We make rolling bearings, and our customers build small belt conveyors and fans. They need a round flange bearing unit that carries a 20 mm shaft in the machine's wall, two units to a shaft.

1. Volume: 20,000 units a year.
2. Shaft: plain drawn steel, 20 mm, h6 to h9, with no shoulder, key or thread. A fitter must lock the unit to it with hand tools. Each machine runs one way, but the direction differs from machine to machine.
3. Wall: 10 mm steel plate, bored 62 H8, the bore's edge broken 0.2 mm. Four M8 bolts sit equally spaced on a 78 mm circle. The bore, not the bolts, must locate the unit.
4. The shaft may stand up to 2.5 degrees out of square with the wall, in any direction.
5. Room, at full misalignment: a 110 mm circle on the wall's outer face, 28 mm outward from that face and 18 mm inward from it. Mass at most 0.65 kg.
6. Running load 1,000 N radial at 1,500 rpm, for a rated life of 20,000 hours.
7. A jam can put 5,000 N radial on the standing shaft. Thrust reaches 1,000 N either way.
8. Surroundings: dust and splashed water, -15 to +50 °C.
9. Customers regrease while the shaft turns, through their own M6 nipples to DIN 71412. Until a nipple is fitted, its opening must be closed, and a fitter must be able to open it by hand.
10. A worn bearing must be changed on site without a press or puller, and whatever is bolted to the wall must be used again.
11. Our assembly benches have hand work and small presses, but no riveting or welding.

# The design

**Where the tilt happens**

The 2.5 degrees of misalignment decides the layout. A plain ball bearing held rigidly in a bore takes only a fraction of a degree, so something must swivel. A self-aligning bearing with two rows of balls could do it inside, but then the shaft tilts relative to the seals. A lip about 6.3 mm from the centre would shift 6.3 x sin 2.5° = 0.27 mm. That is more than the 0.25 mm by which I want to stretch it, so it would open on one side and let dust in.

I therefore let the whole sealed bearing swivel. Its outer ring has a spherical outside, 47 mm across and 14 mm wide, which is the standard 204 insert size. It sits in a spherical seat in the housing, and the seals never see the tilt.

The seat is 46.99, so it grips the ring by 0.01. Friction holds the angle and stops the ring creeping. That small grip rules out aluminium for the housing. Warmed by 50 K, aluminium outgrows steel by about 47 x 11e-6 x 50 = 0.026 mm, and the ring would come loose. Grey iron expands almost like the ring, casts well and turns cleanly.

**Getting the bearing in and out**

A sphere held on both sides cannot be pushed out. A bolted cap would free it, but there is only about 7.5 mm of metal between the seat and the 62 mm spigot, and that must also carry grease. Instead, two opposite slots open the back of the seat. With the collar off and the shaft out, the bearing is swung through 90 degrees and comes out edgewise.

The slots are 18 wide at the back and 16.8 at the sphere's centre, for a ring 14 wide. They end 1 mm past the sphere's centre, where the ring is widest. The inner ring has to pass too: its farthest corner is 17 back and 13.2 out, or 21.5 from the centre, and the seat's edge is at 22.4.

**Flange and spigot**

The spigot is 62 h8 and 9.5 long, so it stays inside the 10 mm plate. It carries the radial load, and the bolts clamp the flange and take outward thrust. A relief 0.3 deep at its root leaves a 0.4 corner radius that reaches only 0.1 beyond the spigot, inside the bore's broken edge. Without the relief, that radius would ride on the edge and hold the flange off the wall.

The flange is 100 across and 7 thick, with four 9 mm holes. Making it 12 thick would add about 0.2 kg and break the mass limit.

**Balls and rings**

I use eight balls of 7.938 on a 33 mm pitch circle. The dynamic rating is about 76.5 x 8^(2/3) x 7.938^1.8 = 12.7 kN. At 1,000 N and 1,500 rpm, life is 12.7³ x 10⁶ / (60 x 1,500), or about 23,000 hours. Life goes with the square of the number of balls, so seven would give about 17,600 and miss. Nine would not go in: the balls are fed into the crescent left when the inner ring is pushed aside, and nine in a row would span 223 degrees. Eight span 195, and the last must already be squeezed in.

The static rating is about 13 x 8 x 7.938² = 6.6 kN, against the 5 kN jam.

Both rings are 100Cr6, forged, turned, hardened and ground. The outer ring's grease holes and seal grooves are cut while it is soft. With no riveting at the bench, the cage is a glass-filled polyamide moulding that snaps over the balls from one side. Its 7.65 throat is 0.29 narrower than a ball.

**Gripping a plain shaft**

Set screws straight through the inner ring are the simplest lock. But the ring's wall is only 3.8 mm, under four turns of M6, and the threads would be in hardened steel. I use an eccentric collar instead. The ring's back end is a cam 0.75 off centre, and the collar has a matching recess. Turned about 43 degrees either way, slightly more on a loose shaft, the collar wedges ring and collar against opposite sides of the shaft. The wedge slope is 0.70 mm per radian at a radius of 12.6, or 3.2 degrees. That is below the 5.7 degrees at which steel slips with a friction of 0.1, so it holds itself.

Cam and recess are undercut 0.4, which draws the collar against the ring. A drift in a blind hole knocks the collar tight, and one bought M6 cup-point screw stops it unwinding. The collar is turned from free-cutting bar, with its recess bored in offset jaws, and zinc plated.

**Keeping dirt out and grease moving**

Each side has a steel shield with a 0.3 mm gap round the inner ring, against coarse dirt. Behind it, a nitrile lip moulded onto a steel washer runs on a ground land of 27.6. The lip slopes outward, so spent grease can lift it and leave.

The shield is stamped with a curled rim. A ring punch presses the curl flat, and the rim spreads 0.4 a side under the flank of a groove in the outer ring. That needs only a small press. The shield also squeezes a rubber bead by 0.3, which keeps the washer from turning.

A nipple port drilled in through the flange's rim would leave 0.5 mm of metal on each side of an M6 thread, so the port enters from the back. It leans 35 degrees, which keeps the grease gun away from the collar. A 2 mm duct, drilled through the port's mouth so that no second hole needs plugging, runs behind the seat to a groove round it. Two 1.5 mm holes in the outer ring lead on to the balls. The groove lies 2.4 mm clear of the slots' ends. A soft TPU plug closes the port and is prised out by its raised head.

**Making and assembling**

The housing is cast in green sand, with cored slots drafted 2 degrees. Spigot, mounting face and seat are turned in one chucking, so that they run true to each other. Port and duct are drilled afterwards in a jig. The fits and the port are masked from the paint.

At the bench, the balls go between the rings, are spread, and take the cage. Grease, seals and shields follow, and the shields are pressed flat. The bearing enters the slots edgewise and is swung upright with its grease holes over the groove. Plug, collar and screw come last.

**Check against the brief**

- Volume: the processes suit 20,000 a year. Matching rings to seats by swivel torque is the labour I accept for a grip of 0.01.
- Shaft and direction: met, except for fans on loose shafts. On the loosest h9 shaft, the lock pushes the ring up to 0.035 off centre, so fans should use h6. The brief allows them h9 too, so this stays open until the buyer agrees.
- Wall and bolts: met. The spigot has at most 0.09 play in the bore, and the M8 bolts have 1 mm in their holes on the 78 circle, so the bore locates.
- Misalignment of 2.5 degrees: met. At that angle, if the tilt lies in line with the grease holes, each is half covered. Only about 0.25 mm of seat then seals the groove from the front, so greasing must be slow.
- Room: met, at 100 across, 24.7 outward and 15.8 inward, both at full tilt.
- Mass: met, 0.55 kg.
- Life: met by calculation for the radial running load, about 23,000 hours. Steady thrust would shorten it: a constant 1,000 N makes the equivalent load 0.56 x 1,000 + 1.33 x 1,000 = 1,890 N, and the life only about 3,400 hours. The buyer must say how much thrust is steady; at that level a larger bearing is needed.
- Jam load: met at the raceways, 6.6 kN rating. The seat is cut away behind centre at the slots and thinly backed at the grease port, so the unit should be bolted up with its slots across the load and its port on the unloaded side. The square bolt pattern allows that. Whether the housing then bears 5 kN isn't shown; its stress at the slots and port has to be calculated.
- Thrust of 1,000 N: to be tested on the shaft. The raceways take about a quarter of the static rating, 1.6 kN. The screw at 4 N·m presses with 4 / (0.2 x 0.006) = 3.3 kN, and friction of 0.1 on both sides of the shaft gives about 670 N before the wedge adds its share. That share must be at least 330 N and is to be worked out before release; if it falls short, the collar needs a second screw.
- Dust, splash and temperature: to be tested. The plug is the weakest here, good to about 80 °C.
- Regreasing: the port takes the nipple; its grip and the plug's pull by hand are to be tested. The iron between the port's end and the seat is only about 1 mm thick, so nipples must be tightened lightly.
- Changing the bearing: met for getting it out and in, through the slots, with the housing left on the wall. As it swings, it reaches 26 mm inward from the wall's outer face, more than the 18 mm it needs in service, so that space must be cleared first. A spare is not matched to its seat, so its grip there is to be tested.
- Bench limits: met, with no rivets or welds.

The set screw is an M6 x 6, which ends 6.5 - 6 = 0.5 mm below the collar's surface. An M6 x 8 would stand 1.5 mm proud, and customers grease with the shaft turning, when it could catch a glove or sleeve. The shorter screw has a shallower socket, which must be tested at the 4 N·m before release. The machine's guard must still cover the turning collar.

design.py (build123d, millimetres) builds the pieces and their assembly, and ends with product, the parts list, where each made piece names the folder of its shop programs. Its other words: bodies: what moves as one, the first standing still; joins: how the copies of a body hold; joints: a tree, each at 0 in the pose drawn; holds_by: the pair that keeps a setting, or hand, or load; stops: copies that meet at the end of a range; couples: gears, screws, belts and cables; order: each copy with the way it comes from, and how far; show: about six seconds of the product at work; stands: false if it is held, hung or bolted down; mounted: what a wall, door or bench holds; set: formed after fitting; comes_out: pulls right out; hosted: borne by the machine named in part_of; planet: wheels on a carrier; part_of: the larger machine; carries: the load of its use; yearly: how many are made in a year; spec: the ratings, loads, sizes and flows of such a product; turn: leaves its place by turning; aside: pushed off its place meanwhile; fills: oil, gas, sand, potting or vacuum in a vessel, not drawn.

FILE: design.py
"""Round four-bolt flange bearing unit with centring spigot and eccentric locking collar.

Round pieces are built about Z; z = 0 is the plane of the balls, and +Z is the spigot side.
"""
from math import asin, degrees, radians, sqrt, tan

from build123d import *


# Insert
BORE = 20  # for an ISO 286 shaft h6 to h9
SPHERE_D = 47  # ISO 9628 insert 204
RING_W = 14
RING_R = 0.5  # leads the sphere into its seat
BALL_D = 7.938
BALLS = 8
PITCH_D = 33
RACE_R = 4.15  # 52% of the ball
RADIAL_PLAY = 0.024  # class C3
OUTER_LAND_D = 38
INNER_LAND_D = 27.6
NOSE_Z = 12.7
BORE_CHAMFER = 0.5
EDGE = 0.3
FEED_D, FEED_Z = 1.5, 4.4  # grease holes
FACE_Z = RING_W / 2
OUTER_RACE_CENTRE = (PITCH_D + BALL_D) / 2 + RADIAL_PLAY / 4 - RACE_R
INNER_RACE_CENTRE = (PITCH_D - BALL_D) / 2 - RADIAL_PLAY / 4 + RACE_R

# Housing
FLANGE_D, FLANGE_T, FLANGE_R = 100, 7, 0.6
SPIGOT_D, SPIGOT_H, SPIGOT_CHAMFER = 62, 9.5, 2  # ISO 286 h8, for a wall bored H8
RELIEF_DEPTH, RELIEF_FLAT, RELIEF_W, RELIEF_R = 0.3, 0.9, 2, 0.4
BOLTS, BOLT_CIRCLE, BOLT_D = 4, 78, 9  # clearance for M8
SEAT_D = SPHERE_D - 0.01  # grips the ring; rings are matched to seats by their swivel torque
MOUTH_D = 49
SLOT_W, SLOT_D, SLOT_R, SLOT_DRAFT = 18, 53, 2.5, 2
SLOT_END_Z, SLOT_END_R = 1, 2
GROOVE_W, GROOVE_D = 2, 50  # grease groove
RECESS_AT, RECESS_D, RECESS_DEPTH, RECESS_DRAFT, RECESS_R = 34, 20, 3.5, 25, 1.5
PORT_AT = 29.8
PORT_SUNK, PORT_TILT = 0.5, 35
SPOT_D, SPOT_DEPTH = 9, 0.4  # spot face
PORT_D, PORT_PITCH = 6, 1  # M6, for a DIN 71412 nipple
PORT_THREAD, PORT_DEPTH = 5, 6.5  # blind, for the nipple's short taper thread
DUCT_D, DUCT_DEPTH = 2, 11.5  # from the port to the grease groove, behind the seat
DUCT_AT, DUCT_TILT = 3.3, 15  # it is drilled through the port's mouth and crosses its axis this deep
SEAT_EDGE_R = sqrt((SEAT_D / 2) ** 2 - FACE_Z**2)
MOUNT_Z = FACE_Z - SPIGOT_H
BACK_Z = MOUNT_Z - FLANGE_T
PORT = Location((PORT_AT, 0, BACK_Z + PORT_SUNK), (0, -PORT_TILT, 0))  # its Z points into the port
DUCT = PORT * Location((0, 0, DUCT_AT), (0, PORT_TILT - DUCT_TILT, 0))

# Seals
SHEET = 0.35
SHIELD_D, SHIELD_Z, SHIELD_HOLE, SHIELD_R = 38, 8, 28.2, 0.2
SEAL_SEAT_D = 41.6
SEAL_SEAT_Z = 5.7
RIM_D, RIM_GROOVE_D, RIM_GROOVE_W, FLANK_ANGLE = 42.4, 42.6, 0.4, 20
CARRIER_D, CARRIER_HOLE = 41.5, 32  # centred by the seal seat
LIP_D, LIP_ROOT_D, LIP_TIP, LIP_T, LIP_SLOPE = 27.1, 29.2, 0.6, 1.1, 30
FLEX_D, FLEX_L, FLEX_T = 29.8, 0.3, 0.45  # the thin neck on which the lip swings, so that it presses with only 3 N
PAD_D, PAD_HOLE, PAD_T = 36.8, 31, 0.9  # the rubber that is bonded to the carrier
BEAD_W, BEAD_SQUEEZE = 0.9, 0.3  # the shield's crown presses on it and keeps the carrier tight on its shoulder
RIM_Z = SEAL_SEAT_Z + SHEET
FLANK = tan(radians(FLANK_ANGLE))
FLANK_Z = RIM_Z + SHEET + (RIM_D - SEAL_SEAT_D) / 2 * FLANK  # at the groove's mouth; further out it wedges the rim onto the carrier

# Cage
CAGE_T, CAGE_BACK_Z, CAGE_WEB_Z, CAGE_DRAFT = 3.2, -5.1, -3, 1
POCKET_D = BALL_D + 0.2
CLAW_Z, CLAW_ROOT, CLAW_TIP, CLAW_R = 2, 9.9, 9.7, 0.4
THROAT_W, THROAT_Z, LEAD_IN_W = 7.65, 1.5, 8  # as narrow as the claws strip off the mould

# Lock
SHOULDER_Z = -13
CAM_D, CAM_L, CAM_OFFSET, CAM_UNDERCUT = 25.5, 4, 0.75, 0.4
CAM_SLIP, CAM_END_GAP = 0.15, 0.4
COLLAR_D, COLLAR_W, COLLAR_CHAMFER = 33, 13.5, 0.8
COLLAR_BORE = BORE + 0.05
SCREW_D, SCREW_L, SCREW_PITCH, SCREW_KEY, SCREW_SOCKET, SCREW_CHAMFER = 6, 6, 1, 3, 2, 0.6  # ISO 4029 M6, short enough to end below the collar's surface
CUP_D = 3
SCREW_ANGLE, SCREW_IN = -35, 4.7
DRIFT_D, DRIFT_DEPTH = 5, 3
TAIL_Z = SHOULDER_Z - CAM_L
COLLAR_END_Z = SHOULDER_Z - COLLAR_W
SCREW_Z = COLLAR_END_Z + SCREW_IN
LOCK_ANGLE = degrees(2 * asin((CAM_UNDERCUT + CAM_SLIP) / (2 * CAM_OFFSET)))

# Plug
PLUG_D, PLUG_T, PLUG_R = 10, 1.6, 0.5
NECK_D, NECK_H = 7, 1  # lifts the head, so that a fingernail gets under it
SHANK_D, SHANK_L, SHANK_HOLLOW, SHANK_TAPER = 5.3, 6.3, 3, 0.1  # squeezed by the thread's crests and the plain hole under them
TIP_D, TIP_L = 4.4, 0.8

DRILL_POINT = 118


def drilled(d, depth):
    """A drilled hole from z = 0 along +Z, with the drill's point."""
    with BuildPart() as hole:
        with BuildSketch(Plane.XZ):
            Polygon((0, -1), (d / 2, -1), (d / 2, depth), (0, depth + d / 2 / tan(radians(DRILL_POINT / 2))), align=None)
        revolve(axis=Axis.Z)
    return hole.part


def cast_pockets(stock=0):
    """The two loading slots and the plug's recess, carried on through any stock on the back face."""
    with BuildPart() as slots:
        with BuildSketch(Plane.XY.offset(BACK_Z - stock)) as outline:
            wider = 2 * stock * tan(radians(SLOT_DRAFT))
            Circle((SLOT_D + wider) / 2)
            Rectangle(SLOT_W + wider, FLANGE_D, mode=Mode.INTERSECT)
            fillet(outline.vertices().filter_by(lambda v: abs(v.X) < SLOT_W), SLOT_R + wider / 2)
        extrude(amount=SLOT_END_Z - BACK_Z + stock, taper=SLOT_DRAFT)
        fillet(slots.edges().group_by(Axis.Z)[-1], SLOT_END_R)
    with BuildPart() as recess:
        with BuildSketch(Plane.XY.offset(BACK_Z - stock)):
            with Locations((RECESS_AT, 0)):
                Circle(RECESS_D / 2 + stock * tan(radians(RECESS_DRAFT)))
        extrude(amount=RECESS_DEPTH + stock, taper=RECESS_DRAFT)
        fillet(recess.edges().sort_by(Axis.Z)[-1], RECESS_R)
        split(bisect_by=Plane(PORT).offset(-SPOT_DEPTH), keep=Keep.BOTTOM)
    return [slots.part, recess.part]


def make_housing():
    with BuildPart() as housing:
        with BuildSketch(Plane.XZ) as section:
            root = SPIGOT_D / 2 - RELIEF_DEPTH
            Polygon((0, BACK_Z), (FLANGE_D / 2, BACK_Z), (FLANGE_D / 2, MOUNT_Z), (root, MOUNT_Z), (root, MOUNT_Z + RELIEF_FLAT),
                    (SPIGOT_D / 2, MOUNT_Z + RELIEF_W), (SPIGOT_D / 2, FACE_Z), (0, FACE_Z), align=None)
            fillet(section.vertices().sort_by_distance((root, MOUNT_Z))[0], RELIEF_R)
            fillet(section.vertices().sort_by_distance((FLANGE_D / 2, BACK_Z))[0], FLANGE_R)
            chamfer(section.vertices().sort_by_distance((FLANGE_D / 2, MOUNT_Z))[0], EDGE)
            chamfer(section.vertices().sort_by_distance((SPIGOT_D / 2, FACE_Z))[0], SPIGOT_CHAMFER)
            Circle(SEAT_D / 2, mode=Mode.SUBTRACT)
            Polygon((0, BACK_Z), (MOUTH_D / 2, BACK_Z), (SEAT_EDGE_R, -FACE_Z), (0, -FACE_Z), align=None, mode=Mode.SUBTRACT)
            with Locations((0, FEED_Z)):
                Rectangle(GROOVE_D, GROOVE_W, mode=Mode.SUBTRACT)
        revolve(axis=Axis.Z)
        add(cast_pockets(), mode=Mode.SUBTRACT)
        with PolarLocations(BOLT_CIRCLE / 2, BOLTS, start_angle=180 / BOLTS):
            Hole(BOLT_D / 2)
        with Locations(PORT):
            Cylinder(SPOT_D / 2, FLANGE_T, align=(Align.CENTER, Align.CENTER, Align.MAX), mode=Mode.SUBTRACT)
            add(drilled(PORT_D - PORT_PITCH, PORT_DEPTH), mode=Mode.SUBTRACT)
            Cylinder(PORT_D / 2, 2 * PORT_THREAD, mode=Mode.SUBTRACT)
        with Locations(DUCT):
            add(drilled(DUCT_D, DUCT_DEPTH), mode=Mode.SUBTRACT)
    return housing.part


def make_outer_ring():
    mouth, bottom = SEAL_SEAT_D / 2, RIM_GROOVE_D / 2
    low = FLANK_Z - (bottom - mouth) * FLANK
    groove = [(mouth, FLANK_Z), (mouth, low - RIM_GROOVE_W), (bottom, low - RIM_GROOVE_W), (bottom, low)]
    with BuildPart() as ring:
        with BuildSketch(Plane.XZ) as section:
            Circle(SPHERE_D / 2)
            with Locations((OUTER_LAND_D / 2, 0)):
                Rectangle(SPHERE_D, RING_W, align=(Align.MIN, Align.CENTER), mode=Mode.INTERSECT)
            fillet(section.vertices().filter_by(lambda v: v.X > RIM_D / 2 and abs(v.Y) > SEAL_SEAT_Z), RING_R)
            with Locations((OUTER_RACE_CENTRE, 0)):
                Circle(RACE_R, mode=Mode.SUBTRACT)
            for side in (1, -1):
                with Locations((0, side * (SEAL_SEAT_Z + FACE_Z) / 2)):
                    Rectangle(SEAL_SEAT_D, FACE_Z - SEAL_SEAT_Z, mode=Mode.SUBTRACT)
                Polygon(*[(r, side * z) for r, z in groove][::side], align=None, mode=Mode.SUBTRACT)
        revolve(axis=Axis.Z)
        with Locations((0, 0, FEED_Z)):
            Cylinder(FEED_D / 2, SPHERE_D, rotation=(0, 90, 0), mode=Mode.SUBTRACT)
    return ring.part


def make_inner_ring():
    with BuildPart() as ring:
        with BuildSketch(Plane.XZ) as section:
            Polygon((0, SHOULDER_Z), (INNER_LAND_D / 2, SHOULDER_Z), (INNER_LAND_D / 2, NOSE_Z), (0, NOSE_Z), align=None)
            chamfer(section.vertices().group_by(Axis.X)[-1], EDGE)  # lead-ins for the seal lips
            with Locations((INNER_RACE_CENTRE, 0)):
                Circle(RACE_R, mode=Mode.SUBTRACT)
        revolve(axis=Axis.Z)
        with Locations((CAM_OFFSET, 0, TAIL_Z)):  # the undercut locking cam
            Cone(CAM_D / 2, CAM_D / 2 - CAM_UNDERCUT, CAM_L, align=(Align.CENTER, Align.CENTER, Align.MIN))
        chamfer(ring.edges().sort_by(Axis.Z)[0], EDGE)
        Hole(BORE / 2)
        chamfer(ring.edges().filter_by(GeomType.CIRCLE).sort_by(SortBy.RADIUS)[:2], BORE_CHAMFER)
    return ring.part


def make_cage():
    lean = (CLAW_Z - CAGE_BACK_Z) * tan(radians(CAGE_DRAFT))
    inside, outside = (PITCH_D - CAGE_T) / 2, (PITCH_D + CAGE_T) / 2
    with BuildPart() as claws:
        with BuildSketch(Plane.YZ) as claw:
            foot = CLAW_ROOT / 2 + 2 * CLAW_R
            Polygon((0, CAGE_BACK_Z), (foot, CAGE_BACK_Z), (foot, CAGE_WEB_Z), (CLAW_ROOT / 2, CAGE_WEB_Z), (CLAW_TIP / 2, CLAW_Z),
                    (LEAD_IN_W / 2, CLAW_Z), (THROAT_W / 2, THROAT_Z), (THROAT_W / 2, 0), (0, 0), align=None)
            fillet(claw.vertices().sort_by_distance((CLAW_ROOT / 2, CAGE_WEB_Z))[0], CLAW_R)
            mirror(about=Plane.YZ)
        extrude(amount=CAGE_T, both=True)
    with BuildPart() as cage:
        with Locations((0, 0, CAGE_BACK_Z)):
            Cylinder(PITCH_D, CAGE_WEB_Z - CAGE_BACK_Z, align=(Align.CENTER, Align.CENTER, Align.MIN))
        with PolarLocations(PITCH_D / 2, BALLS):
            add(claws.part)
        with BuildSketch(Plane.XZ):
            Polygon((inside, CAGE_BACK_Z), (outside, CAGE_BACK_Z), (outside - lean, CLAW_Z), (inside + lean, CLAW_Z), align=None)
        revolve(axis=Axis.Z, mode=Mode.INTERSECT)
        with PolarLocations(PITCH_D / 2, BALLS):
            Sphere(POCKET_D / 2, rotation=(0, 90, 0), mode=Mode.SUBTRACT)
    return cage.part


def make_seal_carrier():
    with BuildPart() as carrier:
        with BuildSketch(Plane.XY.offset(SEAL_SEAT_Z)):
            Circle(CARRIER_D / 2)
            Circle(CARRIER_HOLE / 2, mode=Mode.SUBTRACT)
        extrude(amount=SHEET)
    return carrier.part


def make_seal_lip():
    """Bonded round the carrier's hole and drawn free: the lip slopes outward and is smaller than the land that stretches it."""
    tip = SEAL_SEAT_Z + (LIP_ROOT_D - LIP_D) / 2 * tan(radians(LIP_SLOPE))
    neck, pad, bead = SEAL_SEAT_Z + FLEX_T, RIM_Z + PAD_T, SHIELD_Z - SHEET + BEAD_SQUEEZE
    with BuildPart() as lip:
        with BuildSketch(Plane.XZ):
            Polygon((LIP_D / 2, tip), (LIP_ROOT_D / 2, SEAL_SEAT_Z), (CARRIER_HOLE / 2, SEAL_SEAT_Z), (CARRIER_HOLE / 2, RIM_Z),
                    (PAD_D / 2, RIM_Z), (PAD_D / 2, bead), (PAD_D / 2 - BEAD_W, bead), (PAD_D / 2 - BEAD_W, pad), (PAD_HOLE / 2, pad),
                    (FLEX_D / 2 + FLEX_L, neck), (FLEX_D / 2, neck), (LIP_ROOT_D / 2, SEAL_SEAT_Z + LIP_T), (LIP_D / 2, tip + LIP_TIP), align=None)
        revolve(axis=Axis.Z)
    return lip.part


def make_shield():
    """As set: its curled rim is pressed flat on the seal carrier, and so has spread into the outer ring's groove."""
    wall = SHIELD_D / 2
    with BuildPart() as shield:
        with BuildSketch(Plane.XZ) as section:
            Polygon((SHIELD_HOLE / 2, SHIELD_Z), (SHIELD_HOLE / 2, SHIELD_Z - SHEET), (wall - SHEET, SHIELD_Z - SHEET), (wall - SHEET, RIM_Z),
                    (RIM_D / 2, RIM_Z), (RIM_D / 2, RIM_Z + SHEET), (wall, RIM_Z + SHEET), (wall, SHIELD_Z), align=None)
            for corner, radius in (((wall, SHIELD_Z), SHIELD_R + SHEET), ((wall - SHEET, SHIELD_Z - SHEET), SHIELD_R),
                                   ((wall - SHEET, RIM_Z), SHIELD_R + SHEET), ((wall, RIM_Z + SHEET), SHIELD_R)):
                fillet(section.vertices().sort_by_distance(corner)[0], radius)
        revolve(axis=Axis.Z)
    return shield.part


def make_collar():
    mouth, depth = CAM_D / 2 + CAM_SLIP, CAM_L + CAM_END_GAP
    with BuildPart() as collar:
        with BuildSketch(Plane.XZ) as section:
            Polygon((COLLAR_BORE / 2, COLLAR_END_Z), (COLLAR_D / 2, COLLAR_END_Z), (COLLAR_D / 2, SHOULDER_Z), (COLLAR_BORE / 2, SHOULDER_Z), align=None)
            chamfer(section.vertices().sort_by_distance((COLLAR_D / 2, COLLAR_END_Z))[0], COLLAR_CHAMFER)
            chamfer(section.vertices().sort_by_distance((COLLAR_D / 2, SHOULDER_Z))[0], EDGE)
            chamfer(section.vertices().sort_by_distance((COLLAR_BORE / 2, COLLAR_END_Z))[0], BORE_CHAMFER)
        revolve(axis=Axis.Z)
        with Locations((CAM_OFFSET, 0, SHOULDER_Z)):  # the undercut recess for the cam
            Cone(mouth + CAM_UNDERCUT * depth / CAM_L, mouth, depth, align=(Align.CENTER, Align.CENTER, Align.MAX), mode=Mode.SUBTRACT)
        with Locations((CAM_OFFSET, 0, SHOULDER_Z)):
            Cone(mouth - EDGE, mouth + EDGE, 2 * EDGE, align=(Align.CENTER, Align.CENTER, Align.MAX), mode=Mode.SUBTRACT)
        with Locations(Plane.YZ.offset(COLLAR_D / 4) * Pos(0, SCREW_Z)):
            Cylinder(SCREW_D / 2, COLLAR_D / 2, mode=Mode.SUBTRACT)
        with Locations(Plane.YZ.offset(-COLLAR_D / 2) * Pos(0, SCREW_Z)):
            add(drilled(DRIFT_D, DRIFT_DEPTH), mode=Mode.SUBTRACT)
    return collar.part


def make_plug():
    """Soft, and drawn free: it is pushed in by thumb and prised out by its head."""
    top = -NECK_H - PLUG_T
    with BuildPart() as plug:
        with BuildSketch(Plane.XZ) as section:
            Polygon((0, top), (PLUG_D / 2, top), (PLUG_D / 2, -NECK_H), (NECK_D / 2, -NECK_H), (NECK_D / 2, 0),
                    (SHANK_D / 2 + SHANK_TAPER / 2, 0), (SHANK_D / 2, SHANK_L - TIP_L), (TIP_D / 2, SHANK_L),
                    (SHANK_HOLLOW / 2, SHANK_L), (SHANK_HOLLOW / 2 - SHANK_TAPER, -NECK_H), (0, -NECK_H), align=None)
            fillet(section.vertices().sort_by_distance((PLUG_D / 2, top))[0], PLUG_R)
        revolve(axis=Axis.Z)
    return plug.part


def make_ball():
    with BuildPart() as ball:
        Sphere(BALL_D / 2)
    return ball.part


def make_set_screw():
    with BuildPart() as screw:
        with BuildSketch(Plane.XZ):
            Polygon((0, 0), (0, CUP_D / 2 / tan(radians(DRILL_POINT / 2)) - SCREW_L), (CUP_D / 2, -SCREW_L),
                    (SCREW_D / 2, (SCREW_D - CUP_D) / 2 - SCREW_L), (SCREW_D / 2, -SCREW_CHAMFER), (SCREW_D / 2 - SCREW_CHAMFER, 0), align=None)
        revolve(axis=Axis.Z)
        with BuildSketch():
            RegularPolygon(SCREW_KEY / 2, 6, major_radius=False)
        extrude(amount=-SCREW_SOCKET, mode=Mode.SUBTRACT)
    return screw.part


UNIT = Plane(origin=(0, 0, FLANGE_D / 2), x_dir=(0, -1, 0), z_dir=(1, 0, 0)).location
SIDES = [UNIT, UNIT * Rot(180, 0, 0)]
BALL_PLACES = [UNIT * place for place in PolarLocations(PITCH_D / 2, BALLS)]
COLLAR = UNIT * Rot(0, 0, SCREW_ANGLE)
SCREW = COLLAR * Location((COLLAR_BORE / 2 + SCREW_L, 0, SCREW_Z), (0, 90, 0))

if __name__ == "__main__":
    ball, carrier, lip, shield = make_ball(), make_seal_carrier(), make_seal_lip(), make_shield()
    assembly = Compound(children=[
        UNIT * make_housing(),  # Housing-1
        UNIT * make_outer_ring(),  # Outer ring-1
        COLLAR * Rot(0, 0, -LOCK_ANGLE) * make_inner_ring(),  # Inner ring-1
        *[place * ball for place in BALL_PLACES],  # Ball
        UNIT * make_cage(),  # Cage-1
        *[side * carrier for side in SIDES],  # Seal carrier
        *[side * lip for side in SIDES],  # Seal lip
        *[side * shield for side in SIDES],  # Shield
        COLLAR * make_collar(),  # Locking collar-1
        SCREW * make_set_screw(),  # Set screw-1
        UNIT * PORT * make_plug(),  # Grease plug-1
    ])

CENTRE, SHAFT, BACKWARD = list(UNIT.position), [1, 0, 0], [-1, 0, 0]
SCREW_OUT, PORT_OUT = list(Plane(SCREW).z_dir), list(-Plane(UNIT * PORT).z_dir)
BALL_NAMES = [f"Ball-{n + 1}" for n in range(BALLS)]
BALL_ORDER = sorted(enumerate(BALL_NAMES), key=lambda ball: abs(ball[0] - BALLS / 2))  # farthest from the crescent first
CAGE_RATIO = (1 - BALL_D / PITCH_D) / 2
TILT = 3  # allowed in service
SWING = 25  # free swing off the shaft; three degrees further, the collar meets the housing
STATIC_RATING = 6600  # N
CRESCENT = 4  # how far the inner ring is pushed aside to load the balls

product = {
    "name": "Round flange bearing unit",
    "yearly": 20000,
    "pieces": {
        "Housing": {"folder": "housing", "material": "cast iron", "finish": "black paint"},
        "Outer ring": {"folder": "outer_ring", "material": "bearing steel 100Cr6", "finish": "steel"},
        "Inner ring": {"folder": "inner_ring", "material": "bearing steel 100Cr6", "finish": "steel"},
        "Ball": {"bought": f"BALL {BALL_D}"},
        "Cage": {"folder": "cage", "material": "PA6-GF30", "finish": "black plastic"},
        "Seal carrier": {"folder": "seal_carrier", "material": "steel DC01", "finish": "blackened steel"},  # phosphated
        "Seal lip": {"folder": "seal_lip", "material": "rubber NBR", "finish": "black rubber"},
        "Shield": {"folder": "shield", "material": "steel DC01", "finish": "zinc steel", "set": True},
        "Locking collar": {"folder": "collar", "material": "free-cutting steel 11SMnPb30", "finish": "zinc steel"},
        "Set screw": {"bought": f"cup point set screw M{SCREW_D} x {SCREW_L}, ISO 4029, 45H", "material": "hardened steel", "finish": "zinc steel",
                      "grams": 0.8, "threads": [{"male": True, "d": SCREW_D, "pitch": SCREW_PITCH, "from": [0, 0, 0], "to": [0, 0, -SCREW_L]}]},
        "Grease plug": {"folder": "plug", "material": "TPU", "finish": "#4f7d66 plastic"},  # oil-resistant, 85 Shore A
    },
    "bodies": {
        "housing": ["Housing-1", "Grease plug-1"],
        "outer ring": ["Outer ring-1", *[f"{piece}-{n}" for piece in ("Seal carrier", "Seal lip", "Shield") for n in (1, 2)]],
        "inner ring": ["Inner ring-1"],
        "cage": ["Cage-1"],
        **{name.lower(): [name] for name in BALL_NAMES},
        "collar": ["Locking collar-1"],
        "screw": ["Set screw-1"],
    },
    "joins": [
        *[[f"Seal lip-{n}", f"Seal carrier-{n}", "overmould"] for n in (1, 2)],
        *[[f"Shield-{n}", "Outer ring-1", "stake"] for n in (1, 2)],
        ["Grease plug-1", "Housing-1", "press"],
        *[["Cage-1", name, "snap"] for name in BALL_NAMES],
    ],
    "joints": [
        {"name": "align", "type": "ball", "on": "housing", "moves": "outer ring", "at": CENTRE, "axis": SHAFT,
         "range": [-SWING, SWING], "holds_by": ["Outer ring-1", "Housing-1"]},
        {"name": "shaft", "type": "hinge", "on": "outer ring", "moves": "inner ring", "at": CENTRE, "axis": SHAFT},
        {"name": "orbit", "type": "hinge", "on": "outer ring", "moves": "cage", "at": CENTRE, "axis": SHAFT},
        *[{"name": f"roll {name[-1]}", "type": "hinge", "on": "cage", "moves": name.lower(), "at": list(place.position), "axis": SHAFT}
          for name, place in zip(BALL_NAMES, BALL_PLACES)],
        {"name": "lock", "type": "hinge", "on": "inner ring", "moves": "collar", "at": CENTRE, "axis": SHAFT,
         "range": [-2 * LOCK_ANGLE, 0], "hosted": True, "holds_by": ["Locking collar-1", "Inner ring-1"]},
        # at 0 the cup touches the machine's shaft, and a quarter turn on it has bitten in
        {"name": "set screw", "type": "screw", "on": "collar", "moves": "screw", "at": list(SCREW.position), "axis": SCREW_OUT,
         "pitch": SCREW_PITCH, "range": [-90, 360 * (SCREW_L + 1) / SCREW_PITCH], "comes_out": True},
    ],
    "stops": [{"joint": "lock", "at": end, "between": ["Locking collar-1", "Inner ring-1"]} for end in (-2 * LOCK_ANGLE, 0)],
    "couples": [
        {"follows": "orbit", "drive": "shaft", "ratio": CAGE_RATIO, "between": ["Ball-1", "Outer ring-1"], "friction": True, "planet": True},
        *[{"follows": f"roll {name[-1]}", "drive": "shaft", "ratio": -CAGE_RATIO * (PITCH_D / BALL_D + 1),
           "between": [name, "Inner ring-1"], "friction": True, "planet": True} for name in BALL_NAMES],
    ],
    "order": [
        {"put": ["Housing-1"]},
        {"group": "insert", "steps": [
            {"put": ["Outer ring-1"]},
            {"put": ["Inner ring-1"], "from": BACKWARD, "travel": 30},
            # the balls lie bunched in the crescent until the last is squeezed in, and are spread only then
            *[{"put": [name], "path": [[0, CRESCENT / 2, 0], [20, 0, 0]], "aside": {"Inner ring-1": [0, CRESCENT, 0]},
               "turn": {"at": CENTRE, "axis": SHAFT, "angle": (180 - 360 * n / BALLS) % 360 - 180}} for n, name in BALL_ORDER],
            {"put": ["Cage-1"], "from": BACKWARD, "travel": 25},
            *[step for n, way in ((1, SHAFT), (2, BACKWARD)) for step in (
                {"group": f"seal {n}", "steps": [{"put": [f"Seal carrier-{n}"]}, {"put": [f"Seal lip-{n}"], "from": way, "travel": 5}]},
                {"put": [f"@seal {n}"], "from": way, "travel": 20},
                {"put": [f"Shield-{n}"], "from": way, "travel": 20})],
        ]},
        {"put": ["@insert"], "from": BACKWARD, "travel": 45, "turn": {"at": CENTRE, "axis": [0, 0, 1], "angle": 90}},
        {"put": ["Grease plug-1"], "from": PORT_OUT, "travel": 12},
        {"put": ["Locking collar-1"], "from": BACKWARD, "travel": 15, "turn": {"at": CENTRE, "axis": SHAFT, "angle": -LOCK_ANGLE}},
        {"put": ["Set screw-1"], "from": SCREW_OUT, "travel": 12},
    ],
    "show": [
        {"move": {"align.tilt": TILT}, "seconds": 0.6},
        {"move": {"align.tilt": -TILT}, "seconds": 0.8},
        {"move": {"align.tilt": 0, "lock": -LOCK_ANGLE}, "seconds": 0.6},
        {"move": {"lock": 0}, "seconds": 0.6},
        {"move": {"set screw": -90}, "seconds": 0.5},
        {"move": {"shaft": 1080}, "seconds": 3, "steady": True},
    ],
    "stands": False,
    "mounted": ["Housing-1"],
    "part_of": "conveyor",
    "fills": [{"in": "Outer ring-1", "of": "grease", "litres": 0.0017}],
    "carries": [{"on": ["Inner ring-1"], "newtons": STATIC_RATING}],
    "spec": {
        "size": [NOSE_Z - COLLAR_END_Z, FLANGE_D, FLANGE_D],
        "grams": 550,
        "mates": [["Housing-1", f"PCD {BOLT_CIRCLE}"], ["Housing-1", f"M{PORT_D}"],
                  ["Housing-1", f"spigot {SPIGOT_D} h8"], ["Inner ring-1", f"plain shaft {BORE} h6"]],
        "loads": [{"on": "Inner ring-1", "newtons": STATIC_RATING, "way": [0, 0, -1], "at": CENTRE},
                  {"on": "Inner ring-1", "newtons": STATIC_RATING / 4, "way": BACKWARD, "at": CENTRE}],
        "flows": [{"of": "grease", "bar": 1, "in": list((UNIT * PORT * Pos(0, 0, PORT_DEPTH)).position),
                   "out": list((UNIT * Pos(PITCH_D / 2, 0, SEAL_SEAT_Z - 1)).position), "bore": FEED_D}],
    },
}
